Grounds contractors, schools and sports clubs mow large lawns with too few staff. They need a battery-powered, four-wheel-drive robot mower that follows satellite (RTK) routes, works unattended between people and trees, and goes through an ordinary site gate. We sell through garden-machinery dealers, who fit tyres and change blades but don't repair electronics.

We are a small machinery maker with general metalworking, assembly and electrical benches. Regular suppliers cover castings, forgings, mouldings, printed parts, machining, pressings, rubber, circuit boards, heat treatment and finishing.

| Need | Target or limit |
|---|---|
| Volume | 200 a year |
| Parts cost; tooling | 9,000 euros each; 15,000 euros in all |
| Area mown | 2,000 m² an hour |
| Lanes in customers' route plans | 700 mm apart; the robot may stray 30 mm either way; no uncut strip |
| Cutting height | 25 to 90 mm, set remotely |
| Running time | 2 h on a charge |
| Slope | 20 degrees |
| Turning | inside a 1.5 m circle |
| Length, width, height | 1,150, 1,100, 650 mm |
| Mass | 150 kg |
| Battery | changed by one person; 25 kg at most |
| Weather | IP54 |
| Safety | IEC 60335-2-107, with stop button, lift and tilt sensing |

It must fit what dealers and customers already have:

- turf tyres 13 x 5.00-6, 340 mm across and 124 mm wide
- two survey antennas, 160 mm across, with 5/8-11 thread, at least 700 mm apart under open sky
- a 48 V charging dock giving 54.8 V and 20 A through two contacts, 90 mm apart and 234 mm above the ground

A dead robot must be free to be pushed by hand.

The designer's answer:

**What the lawn asks of the wheels**

I budget 118 kg, but a first sum of the groups comes to more: body 40, wheels 21, wheel drives 15, deck 25, lift 8, battery 21 and electronics 5 make 135 kg. I size everything for 136 kg, or 1,334 N.

A 1.5 m turning circle rules out a steered axle, whose wheels would also need room to swing beside the deck. The robot turns by running its sides against each other. Each tyre carries 334 N. With a sideways grip of 0.6, a 660 mm wheelbase and a 786 mm track, a turn on the spot takes about 334 x 0.6 x 660/786 x 0.17 = 29 N m per wheel. Climbing 20 degrees takes 1,334 x sin 20 x 0.17 / 4 = 19 N m.

A 400 W servo motor gives 1.27 N m. Through a 30:1 planetary gearbox at 90% that is 34 N m, and the drive may peak at 70. At 3,000 rpm the wheel turns at 100 rpm, or 6.4 km/h. The spring brake holds 1.3 x 30 = 39 N m, and a latching hand lever frees it for pushing.

Hub motors would clear the space under the floor. But the rim's well leaves only about 116 mm across inside, too little for a motor that must give 70 N m directly. So the drives lie inboard, end to end, with 70 mm between opposite encoders.

Skidding is the hard load. If the robot rocks onto two wheels, each takes 667 N upward and, at a grip of 0.8, 534 N sideways at 170 mm radius. I keep that out of the gearbox: a 25 mm axle runs in two 6205 bearings, 60 mm apart, in an aluminium housing bolted to the side wall. The outer bearing sees (667 x 99.5 + 534 x 170) / 60 = 2.6 kN, against a static rating of about 7.8 kN.

**Two blades between four tyres**

Lanes of 700 mm with 30 mm of error on each side need a 760 mm cut. I take 790 mm. One blade that wide won't fit between the axles, so there are two.

The usual answer is to stagger them so that their swaths overlap. At 760 mm that means 385 mm blades set 54 mm ahead of and behind the middle. The skirt's radius is then 201 mm, and the nearest tyre lug is only about 189 mm from the blade's axis. A longer wheelbase would make room. But at the length limit it reaches about 780 mm, and turning on the spot then takes all 34 N m.

So the blades stand side by side, 384 mm apart and 406 mm across. Their circles overlap by 22 mm, and a toothed belt keeps them square to each other. With 24-tooth pulleys, a right angle is exactly six teeth. Each blade has its own 850 W motor, so the belt carries only the difference between them. A folded cover keeps stones off it.

Two spring pins hold each blade in time. They shear at 2 x 4 kN x 21 mm = 168 N m, plus the friction above and below the blade, to spare the motor shaft. The price is that after a dead stop the tips can meet, so pins, belt and blades must then be checked. Nobody stands by to do that, and the belt keeps both motors in step even when pins are shorn. So the control board must watch their speed, though the model lacks this yet. To fall by 200 rpm within 20 ms, blades and rotors must be braked with about 0.018 kg m² x 21 / 0.02 = 19 N m more than the motors give, and both together are rated at 5.4. At such a fall the board is to switch the blade drives off. They must stay off, even through a loss of power, until someone has made the check at the robot and held its start button for 5 s. How surely the board sees a dead stop is to be tested.

**Raising the deck, and letting it ride up**

Four hangers of M8 rod ends carry the deck from two rockshafts joined by a tie rod. One 1,500 N screw actuator turns them. Lifting 25 kg needs at most about 245 N x 67/35 = 470 N. Its 50 mm stroke gives 80 mm of height. Four actuators would need no rockshafts, but they cost more and must be kept in step.

A mound must not push back through the screw, so the actuator's pin sits in 82 degree slots and the deck can float up. A one-way damper slows its return.

Two wide channel links tow the deck from the front and hold it sideways. At a grip of 0.8 the tyres can put about 1,070 N across the deck, half through one 4 mm leg of each link. Over the 30 mm free length that is 535 x 30 / 81 = 198 MPa, against 235 for the steel. The bend relief's notch and repeated knocks must still be worked in, and the leg thickened if it fails.

**A body without expensive tools**

A moulded or deep-drawn shell this size would use up the 15,000 euros of tooling by itself. At 200 a year I laser-cut and fold mild steel, 1.5 and 2 mm thick, weld it into a tub and powder coat it. This asks for flat facets, straight bends and joints that a welder can reach. The lid and belt cover are folded aluminium, to save mass.

The same limit settles smaller things. Rim halves are spun, and the camera housing is printed in PA12. Axles, hubs and housings are turned from bar. Motors, gearboxes, actuator, drives, battery, sensors, belt and pulleys are catalogue parts.

The antennas need distance and sky, so they stand on turned masts on the rear fenders, about 820 mm apart. A 5 mm doubler under each fender takes the mast's moment to the wall.

Against rain, the lid's opening has a welded rim that presses into foam. Seven closed posts stop the lid when the foam has gone from 6 to 4.2 mm.

**Power and stopping**

The 48 V, 48 Ah pack weighs 20.5 kg. It slides in from the rear on acetal rails, and a pin locks it. The drives sit on an aluminium tray bolted to the raised floor, with finned heat sinks outside under the blade drives. Motor cables unplug under the floor. Each blade cable hangs in a half turn, so that it bends gently as the deck moves.

The stop button drops the contactor. A tilt switch and two radars that range the ground disable only the blades, so the robot can still be backed out.

**Building and repairing it**

The tub is welded and coated first. Each wheel drive is built on the bench. The walls are slotted below each bearing, so the unit goes in from below and moves 57 mm outward into place. With wheel and hub off, it comes out the same way. Then come the lift, the deck with its belt already tight, the fittings, the tray, the wheels, the blades, and last the battery and lid. A dealer changes a blade by one central screw from below.

**Check against the brief**

- Area: 0.7 m x 6.4 km/h is 4,480 m² an hour, so 45% of the time spent mowing is enough. To be tested.
- Lanes: met, 790 mm unbroken against 760.
- Cutting height: met, 20 to 100 mm against 25 to 90, set by radio.
- Running time: 48 Ah at an estimated 24 A is 2.0 h, with no reserve. To be tested. An ageing pack will miss it, so the draw must fall or the pack grow.
- Slope: met on torque and brakes when driving straight, 19 N m against 34 and 39. Turning there can take 29 + 19 = 48 N m, above the rated 34 and the gearbox's 44 but within the peak of 70, so the drives must limit its length, and heating and grip on wet grass are to be tested.
- Turning: met, about 1.33 m over the tyres against 1.5.
- Pushing by hand: a latching lever frees each brake, but the force that it takes to turn the gearboxes is to be tested.
- Size: met, 1,028 x 984 x 561 mm over camera, tyres and antennas, against 1,150 x 1,100 x 650.
- Mass: not shown yet. The first sum gives 135 kg against 150, 17 kg over my own budget, so the finished robot must be weighed.
- Battery: met on mass, 20.5 kg against 25. The hatch has four screws, so the change needs a key.
- Tyres and antennas: met, 13 x 5.00-6, and 820 mm apart against 700.
- Dock: contacts 90 mm apart, as asked, and 233.5 mm up against 234, less the tyres' sag, which is to be measured.
- IP54: to be tested.
- Safety: missed. The stop, lift and tilt functions are there, but at the top setting the skirt's edge is 90 mm up and a foot can get under it, which I expect to be the hardest point. Before release the robot must get a guard that keeps feet from the blades at every cutting height, and the model doesn't have it. It can't simply lengthen the skirt, whose edge comes down to 10 mm above the ground at the lowest setting. It must hang from the body or give way upward, and its place beside the tyres, its gap above the ground and its distance from the blades have to be worked out. It will stand in the uncut grass and may press it down, so the cut behind it is to be tested. The rest of the standard is to be tested too, and the radars must also prove themselves in wet, dense grass. So must the lidar and camera, among people and trees.
- Cost and tooling: not costed. Folded sheet, spun rims, a printed housing and catalogue drives serve them. Quotes against 9,000 and 15,000 euros are needed before release.

The skirt passes the tyres by only about 10 mm, where I would like 15. That is what the full cut costs on this wheelbase. It stays open: blades and skirt 10 mm smaller across would give 15 and still cut 780.

design.py (build123d, millimetres) builds the pieces and their assembly, and ends with product, the parts list, where each made piece names the folder of its shop programs. Its other words: bodies: what moves as one, the first standing still; joins: how the copies of a body hold; joints: a tree, each at 0 in the pose drawn; loops: pins that close a linkage; couples: gears, screws, belts and cables; rolls: how it runs on the floor; cables: drawn only; order: each copy with the way it comes from, and how far; show: about six seconds of the product at work; along: threaded on before the wire is fixed; yearly: how many are made in a year; spec: the ratings, loads, sizes and flows of such a product; drives: what moves each axis. Part 1 of 4:

FILE: design.py
"""Four-wheel-drive RTK robot mower: welded steel tub, four servo wheel drives, twin-blade deck on a powered lift.

The nose points to -y and the robot's left side to +x; the origin lies on the floor, midway between the wheels.
"""
import functools
import math

from build123d import *


# ---- Sheet work. Sizes of the body are taken on the inside of the sheet.
BODY_T, SKIN_T, BRACKET_T, LINK_T, ARM_T, TIE_T = 2, 1.5, 4, 4, 6, 8
SEAM = 0.1  # each edge stands back this much from a weld seam
EDGE_BREAK = 0.3  # blanks that are too large to tumble are brushed before bending; with edge=0 a piece is as the laser leaves it
HALF = 320  # between the side walls
WALL_X = HALF + BODY_T
TOP_Z, SILL_Z = 441, 244
NOSE_Y, NOSE_HALF, BROW_Y = -490, 207, -414
NOSE_SLOPE, FACET_ANGLE = 22, 13
CHIN_Y = -428  # the chin runs back at 45 degrees from the sill's height
TAIL_Y, TAIL_SLOPE = 340, 6
NOTCH_HALF, NOTCH_Y, HORN_X, HORN_Y, HORN_FOOT = 170, 404, 240, 482, 430  # the horns are undercut to HORN_FOOT
FLOOR_Z, ROOF_Z, TUNNEL_Y = 246, 313, (-266, 116)  # the floor rises over the lift
FRONT_FENDER_X, FRONT_FENDER_SLOPE, FRONT_FENDER_Y, FRONT_FENDER_ROOT = 424, 9, (-200, -254), 373
REAR_FENDER_X, REAR_FENDER_SLOPE, REAR_FENDER_Z, REAR_FENDER_ROOT = 454, 4, 422, 365
REAR_FENDER_Y = (135, 248, 441)  # root, and both ends of the lip
LIP = 22
DOUBLER, DOUBLER_HOLE = (40, 130, 5), 81.8  # carries the mast's moment to the wall; its hole, from the wall
CROSS_MEMBER = (600, 4, 40)  # takes the axles' moment off the floor

# ---- Lid
LID_HALF, LID_Y, LID_BEVEL, LID_RISE = 314, (-395, 1), 18, 18
GASKET_T, GASKET_SET, GASKET_W, GASKET_R = 6, 4.2, 10, 3  # foam, free and squeezed
PAD_T, PAD_SET = 1, 0.85  # rubber under the fittings, free and squeezed
FOAM_T, FOAM_SET = 2, 1.3  # under the control plates and the camera, which are too light to squeeze rubber
LID_Z = TOP_Z + SKIN_T + 2 + LID_RISE
LID_SCREWS = [(x, -367) for x in (-286, 0, 286)] + [(x, -27) for x in (-286, -85, 85, 286)]
OPENING = (544, 312)
COAMING, COAMING_H = [size + 2 for size in OPENING], LID_Z - GASKET_SET - TOP_Z - SKIN_T  # inside
LID_GASKET = [size + BODY_T + GASKET_W for size in COAMING]
LID_MID = sum(LID_Y) / 2
POST_D, POST_SPIGOT = 12, 8

# ---- Wheels. Along an axle, sizes are distances from the robot's middle.
WHEELBASE, TRACK, TYRE_D, TYRE_W = 660, 786, 340, 124  # turf tyre 13 x 5.00-6
AXLE_Z, WHEEL_X = TYRE_D / 2, TRACK / 2
TREAD_ROWS, TREAD_DEPTH, CROWN_R = 48, 6, 170
BEAD_D, RIM_D, RIM_W, RIM_T = 152, 175, 82, 2  # 6-inch rim
WELL_R, LEDGE_Z = 59, 20
VALVE_R, VALVE_HOLE = 67.5, 11.5  # for the tube's TR13 stem
RIM_PCD, HUB_PILOT = 90, 50
WHEEL_TURN = (40, 64, 20, 65)

# ---- Fittings
MAST_AT, MAST_D, MAST_H, MAST_FOOT = (404, 409), 21, 77, 27
MAST_THREAD, MAST_PITCH, MAST_STUD = 15.875, 25.4 / 11, 16  # 5/8-11 UNC, the survey antenna's thread
MAST_RELIEF = (12.4, 4)
ANTENNA_D, ANTENNA_RIM, ANTENNA_H, TNC_R = 160, 40, 66, 42
FENDER_GROMMET = (345, 446)
LIDAR_V, LIDAR_W, LIDAR_H, LIDAR_SCREWS, LIDAR_SEAT = -48, 65, 66, 54, 20.5
LIDAR_GROMMET = (20, -405)
PUCK_AT, PLUG_AT = (184, -38), (252, -39)  # on the nose's slope, from the brow
CAMERA_Z, CAMERA_DEPTH, CAMERA_BACK, CAMERA_FRONT = 357, 35, (108, 42), (101, 33)
CAMERA_FACE, LENS_PITCH, CAMERA_DIMPLE = (92, 24), 34, (-23, 12)
CAMERA_RIM, CAMERA_BROW = (1, 2), (9, 0.6)  # the rim's width and height; the length and depth of the facet over the window
WINDOW_T, CAMERA_FLOOR, CAMERA_SCREWS, CAMERA_LEAD, CAMERA_FOOT = 2, 7, 45, 14, (30, 20, 3)  # foot: its screws' places, and the wall under them
LAMP_X, LAMP_Z, LAMP_L, LAMP_W, LAMP_SCREWS = 300, 325, 120, 28, 105
GRILLE_AT, GRILLE_PITCH, GRILLE_D, GRILLE_SLEEVE, VENT_AT = (-114, 355), 62, 38, 5, (-162, 396)
PLATE = [(190, 6), (302, 6), (302, 112), (244, 112), (190, 54)]  # on the tail's slope, from its crease
PLATE_SCREWS = [(200, 16), (292, 16), (292, 102), (246, 102), (203, 52)]
PLATE_OPENING = [(216, 17), (282, 17), (282, 94), (254, 94), (216, 60)]
BUTTON_AT, PORT_AT, STATUS_AT, LEAD_TIE_AT = (262, 82), (232, 54), (264, 38), (245, 22)
LIFT_Z, ROCK_Y, LIFT_BOLT_Y = 262, (-95, 85), 17

# ---- Deck, drawn at its top setting
CUT_WIDTH, CUT_HIGH, DECK_Y = 790, 100, 0
# The tyres leave no room for a stagger: the blades' circles overlap side by side, and a toothed belt keeps the blades square to each other
BELT_PITCH, BELT_TEETH, PULLEY_TEETH = 8, 120, 24  # HTD 8M
BLADE_X = BELT_PITCH * (BELT_TEETH - PULLEY_TEETH) / 4
BLADE_D = CUT_WIDTH - 2 * BLADE_X
TIP_GAP = 6  # from each blade's circle to the skirt
DECK_R = BLADE_D / 2 + TIP_GAP
DECK_T, DECK_Z, SKIRT_Z = 2.5, 199, 90
BLADE_MOTOR_BOLTS, BLADE_MOTOR_PILOT, BAFFLE = 92, 70, (100, 108)
DECK_RELIEF, DECK_RELIEF_Y = (26, 64), 162  # outside the chambers; the actuator's tube dips into it when the deck rides up to its stop
SOLE_T = 3
SKIRT_LIP, LIP_NARROWEST = (4.5, 35.5), -50  # least and greatest width; where it is least, in degrees from the side toward the rear
SKID_HALF, SKID_SOLE, SKID_RAMP = (310, 230), 10, (50, 30)  # front and rear; the ramp's length and angle

# ---- Wheel drive
BEARING_BORE, BEARING_D, BEARING_W, BEARING_X = 25, 52, 15, (286, 346)  # 6205-2RS
HOUSING_X, HOUSING_FLANGE_X = (264, 371), (HALF - BRACKET_T - 24, HALF - BRACKET_T)
HOUSING_D, HOUSING_FLANGE_D, HOUSING_NOSE_D, HOUSING_PCD = 80, 92, 62, 78
SEAL_SHAFT, SEAL_D, SEAL_W, SEAL_X = 30, 47, 7, 363
HUB_X, HUB_D, HUB_FLANGE_T, HUB_CUP_D, HUB_RECESS = (366, 373, 397, 400), 106, 8, 70, 35  # cup, bore, recess, face
CAP_D, CAP_H, CAP_NOSE = 24, 17, (22, 3)
STUB_D, STUB_X, COLLAR_D = 18, (240, 274), 31  # the axle's end in the gearbox
HUB_KEY = (8, 7, 20, 4, 3.3)  # DIN 6885: width, height, length, shaft and hub depth
STUB_KEY, BLADE_KEY = (6, 6, 25, 3.5, 2.8), (6, 6, 63, 3.5, 2.8)
HUB_KEY_X, STUB_KEY_X = 383.5, 255
GEARBOX_D, GEARBOX_L, RATIO = 60, 99, 30
SERVO_W, SERVO_PILOT, SERVO_PCD, SERVO_SHAFT, SERVO_L = 60, 50, 70, 14, (76, 34, 20)  # 60 mm servo flange; motor, brake, encoder
EAR_R, BRACKET_HALF, GUSSET = 50, 52, 70
RELEASE_L, RELEASE_W, RELEASE_T, RELEASE_SWING = 56, 10, 4, 30  # the brake's hand lever
AXLE_SLOT, DRIVE_DRAW = 32, 57  # a whole drive is drawn inward by DRIVE_DRAW, and its axle drops through the slot

# ---- Lift
ARM_X, ARM_L, ARM_ANGLE, LEVER_L, LEVER_ANGLE = 263, 67, 28, 43, 35  # at the top setting
ROCK_D, ROCK_WALL, PIVOT_D, PIVOT_L, PIVOT_PLATE_T, PIVOT_SPIGOT = 25, 4, 18, 22, 10, 16
ROCK_HALF, ROCK_SEAT, ROCK_BOSS = HALF - PIVOT_PLATE_T - 2, 24, 19.5
PIN_D, PIN_L, BUSH_D, EYE_R, EYE_HOLE = 10, 10, 12, 12, 8.2
FLOAT = 82  # degrees of slot in the fork levers: from the lowest setting the deck rides up level to its stop after 77, and the pin stays free
HANGER_L, HANGER_BACK = 65, 40  # the hangers are set by 3 each way to level the deck; its eyes lie HANGER_BACK ahead of the rockshafts
BALL_D, BALL_W, WASHER_T, SOCKET_END, SCREW_END = 15.88, 12, 1.6, 36, 42  # M8 rod ends to ISO 12240-4, and their lengths from the eye
RIB_H, HANGER_RIB_L, DRAG_RIB_L, BUMP = 22, 380, 400, 5  # BUMP above the top setting the ribs meet the arms' bosses
TIE_X, FORK = 36, 21
DRAG_X, DRAG_EYES, DRAG_RISE = (118, 236), [(-275, 198), (-77, 215)], 30  # the lugs' inner faces; the pins in frame and deck; the web above them
DRAG_REACH, DRAG_RELIEF_R = 30, 5  # the legs reach past the web to the deck's pin, under the rockshaft; the round end of their bend relief
ACTUATOR_L, ACTUATOR_STROKE = 155, 50
DAMPER_L, DAMPER_SHUT, DAMPER_STROKE, DAMPER_EYE = 197, 144, 60, (18, 9)  # between its eyes at the top setting and pushed home
ARM_TIP = (-ARM_L * math.cos(math.radians(ARM_ANGLE)), LIFT_Z + ARM_L * math.sin(math.radians(ARM_ANGLE)))
LEVER_TIP = (-LEVER_L * math.sin(math.radians(LEVER_ANGLE)), LIFT_Z - LEVER_L * math.cos(math.radians(LEVER_ANGLE)))
LUG_Z = ARM_TIP[1] - math.sqrt(HANGER_L ** 2 - (ARM_TIP[0] + HANGER_BACK) ** 2)
DRAG_L, DRAG_W = math.dist(*DRAG_EYES), DRAG_X[1] - DRAG_X[0] - ARM_T - 3  # room for the bushes' flanges, and 0.5 of play at each
ANCHOR = (ROCK_Y[0] + LEVER_TIP[0] - ACTUATOR_L, LEVER_TIP[1])
DAMPER_ANCHOR = (ROCK_Y[1] + LEVER_TIP[0] + DAMPER_L, LEVER_TIP[1])

# ---- Blades
BLADE_T, BLADE_W, EDGE_L, EDGE_W, EDGE_ANGLE = 4, 50, 80, 8, 30
WING, WING_BACK = (60, 20, 28), 10  # length, width and angle; from the tip
DISH, DISH_X, BLADE_BEND = 17, (40, 75), 10  # the middle is raised, so that the screw lies above the cut
BLADE_SHAFT, ADAPTER_H, ADAPTER_D, ADAPTER_DISC, BLADE_WASHER = 20, 33, 36, (54, 8), (30, 4)
BLADE_TURN = 45
# Two disc springs press each blade onto its adapter with 5.8 kN. Two pins keep it in time, and shear before the motor's shaft is harmed
SHEAR_PIN, SHEAR_PIN_X, SHEAR_PIN_OUT, SHEAR_PIN_HOLE = (4, 12, 0.5), 21, 3.5, 4.4  # ISO 13337: diameter, length, wall; its length in the blade, and the hole there
DISC_SPRING, DISC_SPRING_SET = (20.4, 40, 2.25), 2.55  # DIN 2093 A 40: bore, outside, thickness; its height as fitted, from 3.15 free

# ---- Timing belt, in a closed cover under the deck's top
BELT_W, BELT_LAND, BELT_BACK, BELT_TOOTH = 20, 0.69, 1.55, (5, 3.2)  # land and back, from the pitch line; a tooth's width and height
PULLEY_FACE, PULLEY_FLANGE, PULLEY_HUB, PULLEY_GROOVE = 25, (66, 1.5), (45, 10), (5.6, 3.5)  # 24-8M-20
PULLEY_D, PULLEY_L = BELT_PITCH * PULLEY_TEETH / math.pi - 2 * BELT_LAND, PULLEY_HUB[1] + PULLEY_FACE + 2 * PULLEY_FLANGE[1]
PULLEY_SCREW = (5, 10)  # bears on the key
TAKE_UP = (3, 1)  # the left motor slides in slots: so far inward to fit the belt, and outward to tighten it
COVER, COVER_DEPTH, COVER_SLOPE, COVER_FLANGE, COVER_HUB_HOLE = (504, 120), 35, 60, 24, 49  # inside, at its rim; its walls turn the clippings down
COVER_STUD, COVER_STUD_HOLE, COVER_STUDS = (6, 16), 7.5, [(x, side * 73) for x in (-190, 0, 190) for side in (-1, 1)]  # pressed in flush

# ---- Battery bay and electrics
PACK, PACK_Y, PACK_Z, RUNNER = (270, 256, 165), TUNNEL_Y[1] + BODY_T, 256, (7, 8)  # the pack stops on the floor's step
PACK_MID = PACK_Y + PACK[1] / 2
RAIL, RAIL_Y, RAIL_PLAY, RAIL_FLARE = (25, 282, 25), 262, 0.5, (24, 3)  # runs out to the sill; each mouth's length and widening
RAIL_X, RAIL_SCREW_X, RAIL_SCREWS, RAIL_PILOT = PACK[0] / 2 + 1, 16, (-110, 0, 110), 3.3
RAIL_GROOVE = PACK[0] / 2 + RUNNER[0] + RAIL_PLAY - RAIL_X
BAY, BAY_Z, HATCH, HATCH_R, HATCH_SCREWS = (288, 168), 339, (326, 184), 6, (308, 116)  # the sill lies 1 under the pack
BUFFER, BUFFER_X = (25, 40), 100  # two on the hatch are squeezed by 3.8, and press the pack onto the step with 500 N
HATCH_LIP, BOSS_D, BOSS_SHOULDER, BOSS_L = 10, 10, 12, 16
LOCK_Y, SOCKET_Z, SOCKET_Y, SOCKET_SCREWS, POLES = 387, 370, 94, 76, [(14, 0), (-14, 0)]
ISOLATOR_AT, ISOLATOR_SCREWS = (270, 340), 56
DOCK_Y, DOCK_BLOCK, DOCK_SCREWS, CONTACT_X, CONTACT_HOLE = 389, (170, 25, 25), 150, 45, 12.2
TRAY, TRAY_T, TRAY_Z, TRAY_LIP = (524, 292), 3, ROOF_Z + BODY_T, 20  # lies flat on the floor's raised part
TRAY_SCREWS = [(side * x, y) for side in (-1, 1) for x, y in ((250, -248), (250, -66), (100, -236))]
SINK, SINK_AT, SINK_STUDS = (130, 146, 4), (177, -185), (116, 110)  # a heat sink outside, under each blade drive
FINS, FIN_T, FIN_H, FIN_PITCH = 9, 2, 38, 12.5
UNIT_FOOT, UNIT_FOOT_T, UNIT_STUD = 14, 3, 6  # the stud's distance from the foot's end
# Units: length, width and height; the middle of each copy; sockets in a row. The last lies on the floor and the others on the tray
UNITS = {
    "Wheel drive": ((150, 84, 34), [(160, -292), (-160, -292)], 3),
    "Blade drive": ((116, 70, 34), [(180, -204), (-180, -204)], 2),
    "Computer": ((126, 84, 46), [(-176, -112)], 4),
    "RTK receiver": ((76, 50, 22), [(-62, -92)], 2),
    "Radio": ((76, 50, 22), [(-62, -152)], 2),
    "Converter": ((96, 60, 30), [(190, -130)], 2),
    "Contactor": ((76, 50, 56), [(90, -140)], 1),
    "Main fuse": ((86, 30, 26), [(90, -84)], 0),
    "Tilt switch": ((60, 36, 22), [(14, -150)], 1),
    "Brake chopper": ((165, 60, 30), [(0, -308)], 2),
}
CONTROL_BOARD, CONTROL_AT, POWER_BOARD, POWER_AT = (164, 76), (0, -296), (150, 64), (0, -218)
POWER_IN = {"plus": (0, 16), "minus": (0, -16)}  # studs, from the board's middle
POWER_PINS = (5, 2.54, 1.475)  # each stud's press-fit pins: rows, pitch and hole
POWER_OUT = {"right blade": (-54, -24), "right wheels": (-28, -24), "left wheels": (28, -24), "left blade": (54, -24)}
CONTROL_PLUGS = {"right lamp": (-45, -31), "pack": (-27, -31), "start": (-9, -31), "speaker": (9, -31), "status": (27, -31), "left lamp": (45, -31),
                 "computer": (-45, 31), "lift": (-22, 31), "stop": (2, 31), "coil": (21, 31), "supply": (42, 31), "right CAN": (-75, 0), "left CAN": (75, 0),
                 "tilt": (-62, 31), "front ground": (-61, -31), "rear ground": (61, 31), "right cutter": (-75, 17), "left cutter": (75, 17)}
BOARD_T, BOARD_R, BOARD_EDGE, STANDOFF_H = 1.6, 3, 5, 10
GLANDS = [(x, 392, FLOOR_Z) for x in (205, -205)]  # for the dock's leads
# Each motor is unplugged under the floor: the socket's place, and the way that its plug's outlet points
BULKHEADS = [((side * 205, y, FLOOR_Z), (-side, 0, 0)) for y in (-369, 291) for side in (1, -1)] + [((0, -20, ROOF_Z), (0, -1, 0))]  # M23: wheels and lift
BLADE_BULKHEADS, BLADE_BULKHEAD_D = [((side * 30, 39, ROOF_Z), (-side, -7, 0)) for side in (1, -1)], 32  # M40, and their thread in the floor
GROUND_SENSORS, SENSOR_D, SENSOR_L = [(-160, -409), (250, 408)], 30, (28, 40)  # radars that look down through the floor; length under and over it
WALL_GROMMET = (402, 382)  # under each rear fender

CLINCH = {3: (4.2, 6.3, 1.5), 4: (5.4, 7.9, 2), 5: (6.4, 8.7, 2), 6: (8.7, 11, 4)}  # hole, body, height
STUD = (4, 12)  # pressed in flush
CLEAR = {3: 3.4, 4: 4.5, 5: 5.5, 6: 6.6, 8: 9, 10: 11}
PITCH = {3: 0.5, 4: 0.7, 5: 0.8, 6: 1, 8: 1.25, 10: 1.5}
CORE = {3: 2.5, 4: 3.3, 5: 4.2, 6: 5, 8: 6.8, 10: 8.5}
# Blind threads: size and depth
POST_TAP, BOSS_TAP, MAST_TAP, AXLE_TAP, PIVOT_TAP, FLANGE_TAP, GEARBOX_TAP = (6, 12), (5, 10), (10, 24), (10, 21), (10, 18.5), (8, 16), (5, 13.5)
UP = (Align.CENTER, Align.CENTER, Align.MIN)
DOWN = (Align.CENTER, Align.CENTER, Align.MAX)


def tan(degrees):
    return math.tan(math.radians(degrees))


def polar(r, degrees):
    return r * math.cos(math.radians(degrees)), r * math.sin(math.radians(degrees))


def circle_of(pcd, start=45):
    return [polar(pcd / 2, start + 90 * k) for k in range(4)]


def corners(length, width):
    return [(x * length / 2, y * width / 2) for x in (-1, 1) for y in (-1, 1)]


def both(spot):
    return [spot, (-spot[0], spot[1])]


def slope_z(y):
    return TOP_Z - (BROW_Y - y) * tan(NOSE_SLOPE)


def facet_y(x):
    return NOSE_Y + (x - NOSE_HALF) * tan(FACET_ANGLE)


def chin_z(y):
    return SILL_Z - (y - NOSE_Y)


def tail_z(y):
    return TOP_Z - (y - TAIL_Y) * tan(TAIL_SLOPE)


def horn_y(z):
    return HORN_FOOT + (HORN_Y - HORN_FOOT) * (z - SILL_Z) / (tail_z(HORN_Y) - SILL_Z)


def rear_line(y):
    """The tail seen from above, where the horns end at y."""
    x = NOTCH_HALF + (HORN_X - NOTCH_HALF) * (y - NOTCH_Y) / (HORN_Y - NOTCH_Y)
    return [(HALF, y), (x, y), (NOTCH_HALF, NOTCH_Y), (-NOTCH_HALF, NOTCH_Y), (-x, y), (-HALF, y)]


def front_fender_z(x):
    return slope_z(facet_y(WALL_X)) - (x - WALL_X) * tan(FRONT_FENDER_SLOPE)


def rear_fender_z(x):
    return REAR_FENDER_Z - (x - WALL_X) * tan(REAR_FENDER_SLOPE)


def facing(origin, normal, x_dir=(1, 0, 0), out=0):
    return Plane(origin, x_dir, normal).offset(out)


# The outer faces of the body, on which the fittings sit
TOP = Plane.XY.offset(TOP_Z + SKIN_T)
SLOPE = facing((0, BROW_Y, TOP_Z), (0, -tan(NOSE_SLOPE), 1), out=BODY_T)
TAIL = facing((0, TAIL_Y, TOP_Z), (0, tan(TAIL_SLOPE), 1), out=SKIN_T)
FRONT = facing((0, NOSE_Y, CAMERA_Z), (0, -1, 0), out=BODY_T)
BACK = facing((0, NOTCH_Y, BAY_Z), (0, 1, 0), out=BODY_T)
HORN = facing((ISOLATOR_AT[0], horn_y(ISOLATOR_AT[1]), ISOLATOR_AT[1]), (0, 1, horn_y(0) - horn_y(1)), out=BODY_T)
LEFT = Plane.YZ.offset(WALL_X)
GRILLE = facing((WALL_X, *GRILLE_AT), (1, 0, 0), (0, 1, 0))
GRILLE_SCREWS = [spot for spot in corners(GRILLE_PITCH, GRILLE_PITCH) if spot[0] > 0 or spot[1] < 0]
LIDAR_SPOTS = [(u, LIDAR_V + v) for u, v in corners(LIDAR_SCREWS, LIDAR_SCREWS)]
SINK_SPOTS = [(x + u, y + v) for x, y in both(SINK_AT) for u, v in corners(*SINK_STUDS)]
RAIL_SPOTS = [spot for y in RAIL_SCREWS for spot in both((RAIL_X + RAIL_SCREW_X, RAIL_Y + y))]
TRAY_UNITS = list(UNITS)[:-1]


def unit_studs(*names):
    return [(x + end * (UNITS[name][0][0] / 2 - UNIT_STUD), y) for name in names for x, y in UNITS[name][1] for end in (-1, 1)]


def lamp_seat(side):
    return facing((side * LAMP_X, facet_y(LAMP_X), LAMP_Z), (side * tan(FACET_ANGLE), -1, 0), (0, 0, 1), BODY_T)


def fender_seat(side, spot):
    return facing((side * spot[0], spot[1], rear_fender_z(spot[0])), (side * tan(REAR_FENDER_SLOPE), 0, 1), (0, 1, 0), SKIN_T)


# ---------------------------------------------------------------- Features that many pieces share


def folded(panels, t, out, r=None, edge=0, welded_round=False):
    """Folded sheet from the corners of its panels. The metal lies on the side `out` of the first panel;
    each further panel is bent from the first one before it that shares a side, with the inside radius r. The cut sides are broken by `edge`;
    a sheet that is welded all round keeps its inner edges, which are the seams' roots."""
    r, flats, bends = r or t, [], []
    for panel in panels:
        points = [Vector(p) for p in panel]
        shared = next(((flat, k) for flat in flats for k, side in enumerate(flat["edges"]) if all(p in points for p in side)), None)
        normal = sum((a.cross(b) for a, b in zip(points, points[1:] + points[:1])), Vector()).normalized()
        if shared:
            a, b = shared[0]["edges"][shared[1]]
        if points[points.index(a) - 1] != b if shared else normal.dot(Vector(out)) < 0:
            points, normal = points[::-1], -normal
        flats.append({"edges": list(zip(points, points[1:] + points[:1])), "normal": normal, "back": [SEAM] * len(points)})
        if shared:
            (parent, k), way = shared, (b - a).normalized()
            turn = math.degrees(math.atan2(parent["normal"].cross(normal).dot(way), parent["normal"].dot(normal)))
            radius = r if turn > 0 else -(r + t)
            parent["back"][k] = flats[-1]["back"][points.index(b)] = radius * tan(turn / 2)
            bends.append((parent, k, flats[-1], points.index(b), way, turn, radius))
    solids = []
    for flat in flats:
        inward = [flat["normal"].cross((b - a).normalized()) for a, b in flat["edges"]]
        flat["corners"] = []
        for k, (a, _) in enumerate(flat["edges"]):
            u, v, du, dv = inward[k - 1], inward[k], flat["back"][k - 1], flat["back"][k]
            c = u.dot(v)
            flat["corners"].append(a + (u * (du - c * dv) + v * (dv - c * du)) / (1 - c * c))
        solid = Solid.extrude(Face(Wire.make_polygon(flat["corners"])), flat["normal"] * t)
        cut = [(a + b) / 2 + flat["normal"] * up for a, b, back in zip(flat["corners"], (flat["corners"] * 2)[1:], flat["back"]) if back == SEAM
               for up in ((t,) if welded_round else (0, t))]
        solids.append(solid.chamfer(edge, None, [e for e in solid.edges() if e.center() in cut]) if edge and cut else solid)
    for parent, k, child, j, way, turn, radius in bends:
        a, b = (parent["corners"] * 2)[k:k + 2]
        d, c = (child["corners"] * 2)[j:j + 2]
        relief = [t * any(other[0] is parent and other[1] == (k + step) % len(parent["edges"]) for other in bends) for step in (-1, 1)]  # where two bends meet
        a, b, up = a + way * max((c - a).dot(way), relief[0]), b + way * min((d - b).dot(way), -relief[1]), parent["normal"]
        section = Face(Wire.make_polygon([a, b, b + up * t, a + up * t]))
        solids.append(Solid.revolve(section, abs(turn), Axis(a - up * radius, way if turn > 0 else -way)))
    add(solids)


def break_edges(edges, size):
    if size:
        chamfer(edges, size)


def outlines(blank):
    """Of both faces of a flat piece."""
    return [e for face in blank.faces().sort_by(SortBy.AREA)[-2:] for e in face.outer_wire().edges()]


def holes(plane, spots, d, reach=8):
    with Locations([plane.location * Pos(*spot) for spot in spots]):
        Cylinder(d / 2, 2 * reach, mode=Mode.SUBTRACT)


def window(plane, spot, size, r, reach=8):
    with BuildSketch(plane) as outline:
        with Locations(spot):
            RectangleRounded(*size, r)
    extrude(outline.sketch, amount=reach, both=True, mode=Mode.SUBTRACT)


def turned(profile, mode=Mode.ADD):
    """Revolves a closed list of (radius, z) about the z axis."""
    with BuildSketch(Plane.XZ) as section:
        Polygon(*profile, align=None)
    revolve(section.sketch, Axis.Z, mode=mode)


def rod(d, z0, z1, at=(0, 0), mode=Mode.ADD):
    with Locations((*at, z0)):
        Cylinder(d / 2, z1 - z0, align=UP, mode=mode)


def bore(d, z0, z1, at=(0, 0)):
    rod(d, z0, z1, at, Mode.SUBTRACT)


def block(length, width, z0, z1, at=(0, 0), r=0, mode=Mode.ADD):
    with BuildSketch(Plane.XY.offset(z0)) as outline:
        with Locations(at):
            RectangleRounded(length, width, r) if r else Rectangle(length, width)
    extrude(outline.sketch, amount=z1 - z0, mode=mode)


def oval(length, width, z0, z1, mode=Mode.ADD, at=(0, 0)):
    with BuildSketch(Plane.XY.offset(z0)) as outline:
        with Locations(at):
            SlotOverall(length, width)
    extrude(outline.sketch, amount=z1 - z0, mode=mode)


def hexagon(flats, z0, z1, mode=Mode.ADD):
    with BuildSketch(Plane.XY.offset(z0)) as outline:
        RegularPolygon(flats / 2, 6, major_radius=False)
    extrude(outline.sketch, amount=z1 - z0, mode=mode)


def tapped_hole(tap, z, way=-1, spots=((0, 0),)):
    """A blind thread from the face at z. The drill goes three pitches deeper, and ends in its point."""
    d, depth = tap
    core, drilled = CORE[d] / 2, depth + 3 * PITCH[d]
    with BuildPart(mode=Mode.PRIVATE) as tool:
        turned([(r, z + way * h) for r, h in ((0, 0), (d / 2, 0), (d / 2, depth), (core, depth), (core, drilled), (0, drilled + core / tan(59)))])
    with Locations(*spots):
        add(tool.part, mode=Mode.SUBTRACT)


def hub_keyway(d, key, z0, z1):
    with Locations((0, 0, z0)):
        Box(d / 2 + key[4], key[0], z1 - z0, align=(Align.MIN, Align.CENTER, Align.MIN), mode=Mode.SUBTRACT)


def key_seat(d, key, z):
    return facing((d / 2 - key[3], 0, z), (1, 0, 0), (0, 0, 1))


def shaft_keyway(d, key, z):
    with BuildSketch(key_seat(d, key, z)) as outline:
        SlotOverall(key[2], key[0])
    extrude(outline.sketch, amount=key[1], mode=Mode.SUBTRACT)


def mirrored(part):
    with BuildPart() as other:
        add(part)
        mirror(about=Plane.YZ, mode=Mode.REPLACE)
    return other.part


# ---------------------------------------------------------------- The welded body


@functools.cache
def make_right_wall(edge=EDGE_BREAK):
    """Built in the plane of the left wall, with an ear around each axle."""
    front_y, skin = facet_y(WALL_X) + SEAM, BODY_T
    front, rear = -WHEELBASE / 2, WHEELBASE / 2
    with BuildPart() as wall:
        with BuildSketch(Plane.YZ.offset(HALF)):
            with BuildLine():
                Polyline((rear + EAR_R, AXLE_Z), (rear + EAR_R, SILL_Z), (HORN_FOOT + skin, SILL_Z), (HORN_Y + skin, tail_z(HORN_Y) + SKIN_T),
                         (TAIL_Y, TOP_Z + SKIN_T), (BROW_Y, TOP_Z + SKIN_T), (front_y, slope_z(front_y) + skin), (front_y, chin_z(front_y) - skin),
                         (CHIN_Y, chin_z(CHIN_Y) - skin), (front - EAR_R, AXLE_Z))
                RadiusArc((front - EAR_R, AXLE_Z), (front + EAR_R, AXLE_Z), -EAR_R)
                Polyline((front + EAR_R, AXLE_Z), (front + EAR_R, SILL_Z), (rear - EAR_R, SILL_Z), (rear - EAR_R, AXLE_Z))
                RadiusArc((rear - EAR_R, AXLE_Z), (rear + EAR_R, AXLE_Z), -EAR_R)
            make_face()
            with Locations((front, AXLE_Z), (rear, AXLE_Z)):
                Rectangle(AXLE_SLOT, 2 * EAR_R, align=(Align.CENTER, Align.MAX), mode=Mode.SUBTRACT)
        extrude(amount=BODY_T, dir=(1, 0, 0))
        for y in (front, rear):
            holes(LEFT, [(y, AXLE_Z)], HOUSING_NOSE_D + 1)
            holes(LEFT, [(y + u, AXLE_Z + v) for u, v in circle_of(HOUSING_PCD)], CLEAR[8])
        holes(LEFT, [(y, LIFT_Z) for y in (*ROCK_Y, LIFT_BOLT_Y)], CLEAR[10])
        holes(LEFT, [WALL_GROMMET], 12)
        break_edges(outlines(wall), edge)
    return wall.part


def make_left_wall(edge=EDGE_BREAK):
    with BuildPart() as wall:
        add(make_right_wall(edge))
        holes(GRILLE, [(0, 0)], GRILLE_D + 6)
        holes(GRILLE, GRILLE_SCREWS, CLINCH[5][0])
        holes(LEFT, [VENT_AT], 12.2)
    return wall.part


def make_floor():
    """Rises over the lift, and carries the tray there"""
    front, rear = TUNNEL_Y

    def across(y0, z0, y1, z1):
        return [(-HALF, y0, z0), (HALF, y0, z0), (HALF, y1, z1), (-HALF, y1, z1)]

    bow = [(-HALF, front), (-HALF, facet_y(HALF)), (-NOSE_HALF, NOSE_Y), (NOSE_HALF, NOSE_Y), (HALF, facet_y(HALF)), (HALF, front)]
    stern = [(HALF, rear), *rear_line(horn_y(FLOOR_Z)), (-HALF, rear)]
    with BuildPart() as floor:
        folded([across(front, ROOF_Z, rear, ROOF_Z), across(front, FLOOR_Z, front, ROOF_Z), across(rear, FLOOR_Z, rear, ROOF_Z),
                [(*p, FLOOR_Z) for p in bow], [(*p, FLOOR_Z) for p in stern]], BODY_T, (0, 0, 1))
        for x, y, z in GLANDS + [spot for spot, _ in BULKHEADS]:
            holes(Plane.XY.offset(z), [(x, y)], 20.2)
        holes(Plane.XY.offset(ROOF_Z), [spot[:2] for spot, _ in BLADE_BULKHEADS], BLADE_BULKHEAD_D + 0.2)
        holes(Plane.XY.offset(ROOF_Z), TRAY_SCREWS, CLINCH[6][0])
        holes(Plane.XY.offset(FLOOR_Z), both((DOCK_SCREWS / 2, DOCK_Y)), CLINCH[5][0])
        holes(Plane.XY.offset(FLOOR_Z), RAIL_SPOTS, 4.6)
        holes(Plane.XY.offset(FLOOR_Z), GROUND_SENSORS, SENSOR_D + 0.2)
        holes(Plane.XY.offset(FLOOR_Z), unit_studs("Brake chopper"), STUD[0])
        holes(Plane.XY.offset(ROOF_Z), SINK_SPOTS, STUD[0])
    return floor.part


def make_nose(edge=EDGE_BREAK):
    edge_z, corner_y = slope_z(NOSE_Y), facet_y(HALF)

    def symmetric(*points):
        return [*points, *((-x, y, z) for x, y, z in points[::-1])]

    with BuildPart() as nose:
        folded([symmetric((NOSE_HALF, NOSE_Y, SILL_Z), (NOSE_HALF, NOSE_Y, edge_z)),
                symmetric((NOSE_HALF, NOSE_Y, edge_z), (HALF, corner_y, slope_z(corner_y)), (HALF, BROW_Y, TOP_Z)),
                symmetric((NOSE_HALF, NOSE_Y, SILL_Z), (HALF, corner_y, chin_z(corner_y)), (HALF, CHIN_Y, chin_z(CHIN_Y)))], BODY_T, (0, -1, 0), edge=edge, welded_round=True)
        holes(SLOPE, LIDAR_SPOTS, CLINCH[3][0], 3)
        holes(SLOPE, both(PUCK_AT), 12.2)
        holes(SLOPE, both(PLUG_AT), 13)
        holes(FRONT, both((CAMERA_SCREWS / 2, 0)), CLINCH[3][0])
        holes(FRONT, [(0, 0)], CAMERA_LEAD)
    return nose.part


def make_cheek():
    """The corner facet, which runs on as the front of the fender. The right one is the same blank, turned over."""
    lip_z = front_fender_z(FRONT_FENDER_X)
    outline = [(NOSE_HALF, SILL_Z), (WALL_X, chin_z(facet_y(WALL_X))), (WALL_X, FRONT_FENDER_ROOT), (FRONT_FENDER_X, lip_z - LIP),
               (FRONT_FENDER_X, lip_z), (WALL_X, front_fender_z(WALL_X)), (NOSE_HALF, slope_z(NOSE_Y))]
    with BuildPart() as cheek:
        folded([[(x, facet_y(x), z) for x, z in outline]], BODY_T, (0, -1, 0))
        holes(lamp_seat(1), both((LAMP_SCREWS / 2, 0)), CLINCH[4][0])
        holes(lamp_seat(1), [(0, 0)], 8)
    return cheek.part


def plate_opening(side):
    with BuildSketch(mode=Mode.PRIVATE) as opening:
        Polygon(*[(side * u, v) for u, v in PLATE_OPENING][::side], align=None)
        fillet(opening.vertices(), 5)
    return opening.sketch


def make_top_panel(edge=EDGE_BREAK):
    crease = [(-HALF, TAIL_Y, TOP_Z), (HALF, TAIL_Y, TOP_Z)]
    with BuildPart() as top:
        folded([[(HALF, BROW_Y, TOP_Z), (-HALF, BROW_Y, TOP_Z), *crease], [*crease, *((x, y, tail_z(y)) for x, y in rear_line(HORN_Y))]], SKIN_T, (0, 0, 1), edge=edge, welded_round=True)
        window(TOP, (0, LID_MID), OPENING, 12)
        break_edges(top.edges(Select.LAST).filter_by(Plane.XY), edge)
        holes(TOP, LID_SCREWS, POST_SPIGOT + 0.2)
        holes(TOP, [LIDAR_GROMMET], 12)
        for side in (1, -1):
            with BuildSketch(TAIL):
                add(plate_opening(side))
            extrude(amount=8, both=True, mode=Mode.SUBTRACT)
            holes(TAIL, [(side * u, v) for u, v in PLATE_SCREWS], CLINCH[5][0])
    return top.part


def make_rear_wall(edge=EDGE_BREAK):
    """Closes the tail, with the battery's opening in the notch between the horns"""
    low, high = [(*p, SILL_Z) for p in rear_line(HORN_FOOT)], [(x, y, tail_z(y)) for x, y in rear_line(HORN_Y)]
    panels = [[low[k], low[k + 1], high[k + 1], high[k]] for k in range(5)]
    with BuildPart() as wall:
        folded([panels[k] for k in (2, 1, 3, 0, 4)], BODY_T, (0, 1, 0), edge=edge)
        window(BACK, (0, 0), BAY, 3)
        break_edges(wall.edges(Select.LAST).filter_by(Plane.XZ), edge)
        holes(BACK, corners(*HATCH_SCREWS), BOSS_D + 0.2)
        holes(HORN, both((ISOLATOR_SCREWS / 2, 0)), CLINCH[5][0])
        holes(HORN, [(0, 0)], 42)
    return wall.part


@functools.cache
def make_left_front_fender(edge=EDGE_BREAK):
    x, (root_y, lip_y) = FRONT_FENDER_X, FRONT_FENDER_Y
    root, front, rear = (WALL_X, root_y, front_fender_z(WALL_X)), (x, facet_y(x), front_fender_z(x)), (x, lip_y, front_fender_z(x))
    low = front_fender_z(x) - LIP
    with BuildPart() as fender:
        folded([[(WALL_X, facet_y(WALL_X), root[2]), front, rear, root], [front, rear, (x, lip_y, low), (x, facet_y(x), low)],
                [rear, root, (WALL_X, root_y, FRONT_FENDER_ROOT), (x, lip_y, low)]], SKIN_T, (0, 0, 1), edge=edge)
    return fender.part


def make_right_front_fender(edge=EDGE_BREAK):
    return mirrored(make_left_front_fender(edge))


@functools.cache
def make_left_rear_fender(edge=EDGE_BREAK):
    x, (root_y, front_y, rear_y) = REAR_FENDER_X, REAR_FENDER_Y
    top = [(u, y, rear_fender_z(u)) for u, y in ((WALL_X, root_y), (x, front_y), (x, rear_y), (WALL_X, HORN_Y))]
    low = [(u, y, REAR_FENDER_ROOT if u == WALL_X else z - LIP) for u, y, z in top]
    with BuildPart() as fender:
        folded([top, *([top[k], top[k + 1], low[k + 1], low[k]] for k in range(3))], SKIN_T, (0, 0, 1), edge=edge)
        holes(fender_seat(1, MAST_AT), [(0, 0)], CLEAR[10])
        holes(fender_seat(1, FENDER_GROMMET), [(0, 0)], 30)
    return fender.part


def make_right_rear_fender(edge=EDGE_BREAK):
    return mirrored(make_left_rear_fender(edge))


def make_axle_bracket():
    """Doubler with two gussets behind each ear; z is the axle and y is up"""
    face, top, low = HALF - BRACKET_T, FLOOR_Z - AXLE_Z, -24
    web = [(-BRACKET_HALF, top), (-BRACKET_HALF, low), (-30, -EAR_R + 2), (30, -EAR_R + 2), (BRACKET_HALF, low), (BRACKET_HALF, top)]
    gussets = [[(u, top, face), (u, low, face), (u, low, face - 20), (u, top - 16, face - GUSSET), (u, top, face - GUSSET)] for u in (-BRACKET_HALF, BRACKET_HALF)]
    with BuildPart() as bracket:
        folded([[(*p, face) for p in web], *gussets], BRACKET_T, (0, 0, 1))
        holes(Plane.XY.offset(face), [(0, 0)], HOUSING_NOSE_D + 0.3)
        block(AXLE_SLOT, EAR_R, face, HALF, (0, -EAR_R / 2), mode=Mode.SUBTRACT)
        holes(Plane.XY.offset(face), circle_of(HOUSING_PCD), CLEAR[8])
    return bracket.part


def make_cross_member():
    """Flat bar under the floor, lapped onto the gussets of both sides"""
    with BuildPart() as bar:
        block(*CROSS_MEMBER[:2], -CROSS_MEMBER[2], 0)
    return bar.part


def make_mast_doubler():
    """Under the rear fender, from the wall to the lip"""
    width, length, t = DOUBLER
    with BuildPart() as doubler:
        block(width, length, 0, t, (0, DOUBLER_HOLE - length / 2), 2)
        bore(CLEAR[10], 0, t)
    return doubler.part


def make_lid_coaming():
    """Two make a rim round the opening, which keeps running water out and bears on the lid's gasket"""
    x, y = COAMING[0] / 2, COAMING[1] / 2
    sides = [((-x, y), (x, y)), ((-x, y), (-x, -SEAM)), ((x, y), (x, -SEAM))]
    with BuildPart() as coaming:
        folded([[(*a, 0), (*b, 0), (*b, COAMING_H + SEAM), (*a, COAMING_H + SEAM)] for a, b in sides], BODY_T, (0, 1, 0))
    return coaming.part


def boss_profile():
    """z = 0 lies on the inside of the rear wall."""
    shoulder, r, top = BOSS_SHOULDER / 2, BOSS_D / 2, BODY_T + GASKET_SET
    return [(shoulder - 0.5, top - BOSS_L), (shoulder, top - BOSS_L + 0.5), (shoulder, 0), (r, 0), (r, top - 0.5), (r - 0.5, top)]


def make_hatch_boss():
    """Closed against rain; its end stops the hatch when the gasket is squeezed enough"""
    profile = boss_profile()
    with BuildPart() as boss:
        turned([(0, profile[0][1]), *profile, (0, profile[-1][1])])
        tapped_hole(BOSS_TAP, profile[-1][1])
    return boss.part

def post_profile():
    r, spigot, h = POST_D / 2, POST_SPIGOT / 2, LID_Z - TOP_Z - SKIN_T
    return [(spigot - 0.3, -SKIN_T), (spigot, 0.3 - SKIN_T), (spigot, 0), (r, 0), (r, h - 0.5), (r - 0.5, h)]


def make_lid_post():
    profile = post_profile()
    with BuildPart() as post:
        turned([(0, profile[0][1]), *profile, (0, profile[-1][1])])
        tapped_hole(POST_TAP, profile[-1][1])  # closed against rain
    return post.part


def make_lid(edge=EDGE_BREAK):
    foot = [(-LID_HALF, LID_Y[0]), (LID_HALF, LID_Y[0]), (LID_HALF, LID_Y[1]), (-LID_HALF, LID_Y[1])]
    crown = [(x - math.copysign(LID_BEVEL, x), y - math.copysign(LID_BEVEL, y - LID_MID), LID_Z) for x, y in foot]
    foot = [(x, y, LID_Z - LID_RISE) for x, y in foot]
    with BuildPart() as lid:
        folded([crown, *([crown[k - 1], crown[k], foot[k], foot[k - 1]] for k in range(4))], BODY_T, (0, 0, 1), edge=edge)
        holes(Plane.XY.offset(LID_Z), LID_SCREWS, CLEAR[6])
    return lid.part


def make_lid_gasket():
    """Stuck under the lid, inside its screws"""
    with BuildPart() as gasket:
        block(*LID_GASKET, 0, GASKET_T, r=GASKET_R)
        window(Plane.XY, (0, 0), [size - 2 * GASKET_W for size in LID_GASKET], GASKET_R)
    return gasket.part


def control_plate(side):
    with BuildPart() as plate:
        with BuildSketch() as outline:
            Polygon(*[(side * u, v) for u, v in PLATE][::side], align=None)
            fillet(outline.vertices(), 3)
        extrude(amount=BODY_T)
        holes(Plane.XY, [(side * u, v) for u, v in PLATE_SCREWS], CLEAR[5])
        holes(Plane.XY, [(side * BUTTON_AT[0], BUTTON_AT[1])], 16.2)
        holes(Plane.XY, [(side * STATUS_AT[0], STATUS_AT[1])], 8.2)
    return plate.part


def make_plate_gasket():
    """The right one is turned over"""
    with BuildPart() as gasket:
        with BuildSketch() as outline:
            Polygon(*PLATE, align=None)
            fillet(outline.vertices(), 3)
            add(plate_opening(1), mode=Mode.SUBTRACT)
        extrude(amount=FOAM_T)
        holes(Plane.XY, PLATE_SCREWS, CLEAR[5])
    return gasket.part


def make_left_control_plate():
    with BuildPart() as plate:
        add(control_plate(1))
        holes(Plane.XY, [PORT_AT], 12.2)
        holes(Plane.XY, [LEAD_TIE_AT], CLEAR[3])  # its screw holds the tie of the leads
    return plate.part


def make_right_control_plate():
    with BuildPart() as plate:
        add(control_plate(-1))
    return plate.part


def make_grille():
    """Cover over the speaker, notched to clear the vent."""
    h, notch, pitch = GRILLE_PITCH / 2 + 7, 18, 3.6
    with BuildPart() as grille:
        with BuildSketch() as outline:
            Polygon((-h, -h), (h, -h), (h, h), (notch - h, h), (notch - h, h - 8), (-h, h - 8 - notch), align=None)
            fillet(outline.vertices(), 3)
            with HexLocations(pitch / 2, 13, 13) as field:
                spots = [p for p in field.local_locations if p.position.length < GRILLE_D / 2 - 0.5]
            with Locations(spots):
                Circle(1.1, mode=Mode.SUBTRACT)
        extrude(amount=SKIN_T)
        holes(Plane.XY, GRILLE_SCREWS, CLEAR[5])
    return grille.part


def mast_profile():
    foot, r, stud = MAST_FOOT / 2, MAST_D / 2, MAST_THREAD / 2
    return [(foot - 0.5, 0), (foot, 0.5), (foot, 2), (foot - 0.5, 2.5), (r, 2.5), (r, MAST_H - 0.5), (r - 0.5, MAST_H),
            (stud, MAST_H), (stud, MAST_H + MAST_STUD - 1.6), (stud - 1.6, MAST_H + MAST_STUD)]


def make_mast():
    with BuildPart() as mast:
        turned([(0, 0), *mast_profile(), (0, MAST_H + MAST_STUD)])
        with Locations((0, 0, MAST_H)):
            add(ring(MAST_RELIEF[0], MAST_D, MAST_RELIEF[1]), mode=Mode.SUBTRACT)
        tapped_hole(MAST_TAP, 0, 1)
    return mast.part


CAMERA_BACK_SEATS = [Plane((*spot, CAMERA_FLOOR / 2)) for spot in both((CAMERA_SCREWS / 2, 0))]
CAMERA_FEET = [facing((x, -CAMERA_FACE[1] / 2, z), (0, -1, 0)) for x, z in both(CAMERA_FOOT[:2])]


def make_camera_housing():
    """Screwed to the nose from the front, through its pocket; the camera then slides in, and is screwed from below."""
    with BuildPart() as housing:
        for z, size in ((0, CAMERA_BACK), (CAMERA_DEPTH, CAMERA_FRONT)):
            with BuildSketch(Plane.XY.offset(z)):
                SlotOverall(*size)
        loft()
        oval(*[size + 2 * CAMERA_RIM[0] for size in CAMERA_BACK], 0, CAMERA_RIM[1])
        with BuildSketch(Plane.YZ):
            top, (length, depth) = CAMERA_FRONT[1] / 2, CAMERA_BROW
            crease = top + length * (CAMERA_BACK[1] - CAMERA_FRONT[1]) / 2 / CAMERA_DEPTH
            Polygon((top - depth, CAMERA_DEPTH), (crease, CAMERA_DEPTH - length), (CAMERA_BACK[1], CAMERA_DEPTH), align=None)
        extrude(amount=CAMERA_BACK[0], both=True, mode=Mode.SUBTRACT)
        oval(CAMERA_FACE[0] + 0.6, CAMERA_FACE[1] + 0.6, CAMERA_FLOOR, CAMERA_DEPTH, Mode.SUBTRACT, (0, 0.3))  # the camera's pocket
        oval(CAMERA_FACE[0] + 5, CAMERA_FACE[1] + 5, CAMERA_DEPTH - WINDOW_T, CAMERA_DEPTH, Mode.SUBTRACT)  # seat of the window and its seal
        holes(Plane.XY, [(0, 0)], CAMERA_LEAD)
        for seat in CAMERA_BACK_SEATS + [foot.offset(CAMERA_FOOT[2]) for foot in CAMERA_FEET]:
            holes(seat, [(0, 0)], CLEAR[3] + 0.2, 5)
            holes(seat.offset(5), [(0, 0)], 6.5, 5)
        holes(facing((CAMERA_DIMPLE[0], CAMERA_BACK[1] / 2, CAMERA_DIMPLE[1]), (0, 1, 0)), [(0, 0)], 2, 3.5)
    return housing.part


def make_camera_gasket():
    with BuildPart() as gasket:
        oval(*CAMERA_BACK, 0, FOAM_T)
        oval(CAMERA_BACK[0] - 16, CAMERA_BACK[1] - 16, 0, FOAM_T, Mode.SUBTRACT)
    return gasket.part


def make_lidar_gasket():
    with BuildPart() as gasket:
        block(LIDAR_W - 2, LIDAR_W - 2, 0, PAD_T, r=4)
        window(Plane.XY, (0, 0), (LIDAR_SCREWS - 4, LIDAR_SCREWS - 4), 8)
        holes(Plane.XY, corners(LIDAR_SCREWS, LIDAR_SCREWS), CLEAR[3])
    return gasket.part


def make_camera_seal():
    with BuildPart() as seal:
        oval(CAMERA_FACE[0] + 5, CAMERA_FACE[1] + 5, 0, WINDOW_T)
        oval(CAMERA_FACE[0] - 0.8, CAMERA_FACE[1] - 0.8, 0, WINDOW_T, Mode.SUBTRACT)  # squeezed by the window
    return seal.part


# ---------------------------------------------------------------- Wheels and their drives; z is the axle, pointing outward


def rim_line():
    """The face of a rim half that lies on the spinning mandrel, from the hub's pilot to the flange's edge."""
    seat, flange = BEAD_D / 2 - RIM_T, RIM_W / 2 + RIM_T
    with BuildLine() as line:
        FilletPolyline((HUB_PILOT / 2 + 0.15, RIM_T), (WELL_R - 1, RIM_T), (WELL_R + 1, LEDGE_Z), (seat - 0.5, LEDGE_Z + 4),
                       (seat, flange), (RIM_D / 2 - 5, flange + 0.5), (RIM_D / 2 - 1, flange + 4), radius=4)
    return line.wire()


@functools.cache
def make_outer_rim():
    with BuildPart() as rim:
        with BuildSketch(Plane.XZ):
            with BuildLine():
                add(rim_line().offset_2d(RIM_T, side=Side.RIGHT))
            make_face()
        revolve(axis=Axis.Z)
        holes(Plane.XY, circle_of(RIM_PCD), CLEAR[8])
    return rim.part


def make_inner_rim():
    with BuildPart() as rim:
        add(make_outer_rim())
        bore(VALVE_HOLE, LEDGE_Z - 8, LEDGE_Z + 8, (VALVE_R, 0))
    return rim.part


def make_tyre():
    """Turf tyre with its tube: staggered chevron blocks, and shoulder lugs that run down the walls. Two rows make one pitch."""
    base, half, bead, row = TYRE_D / 2 - TREAD_DEPTH, TYRE_W / 2, RIM_W / 2, 360 / TREAD_ROWS
    heel = [(BEAD_D / 2 + 0.2, LEDGE_Z - 1), (BEAD_D / 2 + 0.2, bead - 3), (BEAD_D / 2 + 3, bead), (RIM_D / 2 - 3, bead + 0.5), (RIM_D / 2 + 2, bead + 5)]
    shoulder = (base - 7, half - 14)
    chevron = [(-7.5, -10), (6.5, -10), (6.5, -4), (9, 0), (6.5, 4), (6.5, 10), (-7.5, 10), (-7.5, 4), (-5, 0), (-7.5, -4)]
    lug = [(base - 9, half - 15), (base - 0.5, half - 15), (base - 2.5, half - 7), (base - 10, half - 2), (base - 24, half - 0.8), (base - 24, half - 6)]
    with BuildPart() as pitch:
        with BuildSketch(Plane.XZ.rotated((0, 0, -row / 2))):
            with BuildLine():
                Polyline((WELL_R + 5, 0), (WELL_R + 5, LEDGE_Z - 4), *heel)
                ThreePointArc(heel[-1], (108, half - 4), (132, half - 0.8))
                Polyline((132, half - 0.8), (134, half), (136, half - 1.6))  # kerb rib
                ThreePointArc((136, half - 1.6), (149, half - 6), shoulder)
                RadiusArc(shoulder, (base, 0), CROWN_R - TREAD_DEPTH)
                mirror(about=Plane.XZ)
            make_face()
            with Locations((96, bead + 10), (96, -bead - 10)):
                Circle(2)  # rib that guards the rim
            with Locations((122, 0)):
                RectangleRounded(70, TYRE_W - 18, 34, mode=Mode.SUBTRACT)
        revolve(axis=Axis.Z, revolution_arc=2 * row)
        for turn, places in ((0, (-12.5, 12.5, -36, 36)), (row, (-26, 0, 26))):
            with BuildSketch(*[Plane(Rot(0, 0, turn) * Rot(0, math.degrees(across / CROWN_R), 0) * Plane.YZ.offset(base - 2).location) for across in places]):
                Polygon(*chevron, align=None)
            extrude(amount=TREAD_DEPTH + 1.7)
            with BuildSketch(Plane.XZ.rotated((0, 0, turn))):
                Polygon(*lug, align=None)
                mirror(about=Plane.XZ)
            extrude(amount=6.5, both=True)
    with BuildPart() as valve:
        turned([(0, -12), (5.5, -12), (5.5, -26), (4, -33), (3, -35), (4, -35), (4, -43), (0, -43)])
    first = pitch.part + Pos(VALVE_R, 0, 0) * valve.part
    return first.fuse(*[Rot(0, 0, 2 * row * k) * pitch.part for k in range(1, TREAD_ROWS // 2)], glue=True)


def hub_profile():
    """Outside, from the grass cup to the pilot's face; and the bore, the same way."""
    cup, start, recess, face = HUB_X
    seat, r = WHEEL_X - RIM_T, BEARING_BORE / 2
    outside = [(HUB_CUP_D / 2 - 0.5, cup), (HUB_CUP_D / 2, cup + 0.5), (HUB_CUP_D / 2, seat - HUB_FLANGE_T), (HUB_D / 2 - 0.5, seat - HUB_FLANGE_T),
               (HUB_D / 2, seat - HUB_FLANGE_T + 0.5), (HUB_D / 2, seat - 0.5), (HUB_D / 2 - 0.5, seat), (HUB_PILOT / 2, seat), (HUB_PILOT / 2, face - 1), (HUB_PILOT / 2 - 1, face)]
    inside = [(HOUSING_NOSE_D / 2 + 1.5, cup), (HOUSING_NOSE_D / 2 + 1.5, start), (r + 0.5, start), (r, start + 0.5), (r, recess), (HUB_RECESS / 2, recess), (HUB_RECESS / 2, face)]
    return outside, inside


def make_hub():
    outside, inside = hub_profile()
    with BuildPart() as hub:
        turned(outside + inside[::-1])
        hub_keyway(BEARING_BORE, HUB_KEY, HUB_X[1], HUB_X[2])
        holes(Plane.XY.offset(WHEEL_X), circle_of(RIM_PCD), 8, 20)
    return hub.part


def cap_profile():
    flange, r, nose = HUB_RECESS / 2 - 0.3, CAP_D / 2, CAP_NOSE[0] / 2
    outside = [(flange - 0.3, 0), (flange, 0.3), (flange, 3), (r, 3), (r, CAP_H - CAP_NOSE[1] - 0.5), (nose, CAP_H - CAP_NOSE[1]), (nose, CAP_H - 0.5), (nose - 0.5, CAP_H)]
    inside = [(CLEAR[10] / 2, 0), (CLEAR[10] / 2, CAP_H - 11), (8.5, CAP_H - 11), (8.5, CAP_H)]
    return outside, inside


def make_hub_cap():
    outside, inside = cap_profile()
    with BuildPart() as cap:
        turned(outside + inside[::-1])
    return cap.part


def axle_profile():
    """The inner rings turn against the load, and are pressed on (k5); sleeve and hub slide on."""
    stub, collar, end = STUB_D / 2 - 0.01, COLLAR_D / 2, HUB_X[2] - 1
    seat, r, step = BEARING_BORE / 2 + 0.005, BEARING_BORE / 2 - 0.015, BEARING_X[1] + BEARING_W
    return [(stub - 1, STUB_X[0]), (stub, STUB_X[0] + 1), (stub, STUB_X[1]), (collar - 0.5, STUB_X[1]), (collar, STUB_X[1] + 0.5),
            (collar, BEARING_X[0]), (seat, BEARING_X[0]), (seat, step), (r, step + 1), (r, end - 1), (r - 1, end)]


def make_axle():
    profile = axle_profile()
    with BuildPart() as axle:
        turned([(0, STUB_X[0]), *profile, (0, profile[-1][1])])
        tapped_hole(AXLE_TAP, profile[-1][1])
        shaft_keyway(BEARING_BORE, HUB_KEY, HUB_KEY_X)
        shaft_keyway(STUB_D, STUB_KEY, STUB_KEY_X)
    return axle.part


def sleeve_profile(d, length):
    r, inner = d / 2, BEARING_BORE / 2 + 0.05
    return [(r - 0.5, 0), (r, 0.5), (r, length - 0.5), (r - 0.5, length)], [(inner, 0), (inner, length)]


def sleeve(d, length):
    outside, inside = sleeve_profile(d, length)
    with BuildPart() as part:
        turned(outside + inside[::-1])
    return part.part


SPACER_L, SEAL_SLEEVE_L = BEARING_X[1] - BEARING_X[0] - BEARING_W, HUB_X[1] - BEARING_X[1] - BEARING_W


def make_bearing_spacer():
    return sleeve(COLLAR_D, SPACER_L)


def make_seal_sleeve():
    return sleeve(SEAL_SHAFT, SEAL_SLEEVE_L)


def housing_profile():
    (z0, z1), (f0, f1), stop = HOUSING_X, HOUSING_FLANGE_X, BEARING_X[1] + BEARING_W
    r, flange, nose, seat = HOUSING_D / 2, HOUSING_FLANGE_D / 2, HOUSING_NOSE_D / 2, BEARING_D / 2
    outside = [(r - 0.5, z0), (r, z0 + 0.5), (r, f0), (flange - 0.5, f0), (flange, f0 + 0.5), (flange, f1 - 0.5), (flange - 0.5, f1), (nose, f1), (nose, z1 - 1), (nose - 1, z1)]
    inside = [(seat + 0.5, z0), (seat, z0 + 1), (seat, stop), (SEAL_D / 2 - 1, stop), (SEAL_D / 2 - 1, SEAL_X), (SEAL_D / 2, SEAL_X), (SEAL_D / 2, z1 - 1), (SEAL_D / 2 + 0.4, z1)]
    return outside, inside


CLIP_GROOVE = (55, 2.15)  # DIN 472 for a bore of 52


def make_bearing_housing():
    outside, inside = housing_profile()
    with BuildPart() as housing:
        turned(outside + inside[::-1])
        bore(CLIP_GROOVE[0], BEARING_X[0] - CLIP_GROOVE[1], BEARING_X[0])
        tapped_hole(FLANGE_TAP, HOUSING_FLANGE_X[1], -1, circle_of(HOUSING_PCD))
        tapped_hole(GEARBOX_TAP, HOUSING_X[0], 1, circle_of(SERVO_PCD, 0))
    return housing.part


# ---------------------------------------------------------------- Deck and blades


def spindle_holes(d, spots=((0, 0),)):
    """Through a sheet at z = 0, placed from each blade's axis: round on the right, and slotted for the belt's take-up on the left."""
    inward, outward = TAKE_UP
    for u, v in spots:
        holes(Plane.XY, [(u - BLADE_X, v)], d)
        oval(d + inward + outward, d, -8, 8, Mode.SUBTRACT, (u + BLADE_X + (outward - inward) / 2, v))


def make_deck_top(edge=EDGE_BREAK):
    with BuildPart() as top:
        oval(2 * (BLADE_X + DECK_R - SEAM), 2 * (DECK_R - SEAM), -DECK_T, 0)
        break_edges(outlines(top), edge)
        for end in (-1, 1):  # one behind each baffle, so that the top fits either way round
            window(Plane.XY, (0, end * DECK_RELIEF_Y), DECK_RELIEF, 6)
            break_edges(top.edges(Select.LAST).filter_by(Plane.XY), edge)
        spindle_holes(BLADE_MOTOR_PILOT + 0.4)  # the motors' seats
        spindle_holes(CLEAR[8], corners(BLADE_MOTOR_BOLTS, BLADE_MOTOR_BOLTS))
        holes(Plane.XY, COVER_STUDS, COVER_STUD[0])
    return top.part


def make_deck_skirt(edge=EDGE_BREAK):
    """One straight side and one rolled end; two make the skirt."""
    with BuildPart() as skirt:
        with BuildSketch():
            with Locations((BLADE_X, 0)):
                Circle(DECK_R + DECK_T)
                Circle(DECK_R, mode=Mode.SUBTRACT)
                Rectangle(2 * DECK_R, 3 * DECK_R, align=(Align.MAX, Align.CENTER), mode=Mode.SUBTRACT)
            with Locations((BLADE_X, -DECK_R)):
                Rectangle(2 * BLADE_X - SEAM, DECK_T, align=(Align.MAX, Align.MAX))
        extrude(amount=DECK_Z - SKIRT_Z)
        break_edges([e for e in skirt.faces().sort_by(SortBy.AREA)[:4].edges() if e.length > 2 * DECK_T], edge)
    return skirt.part
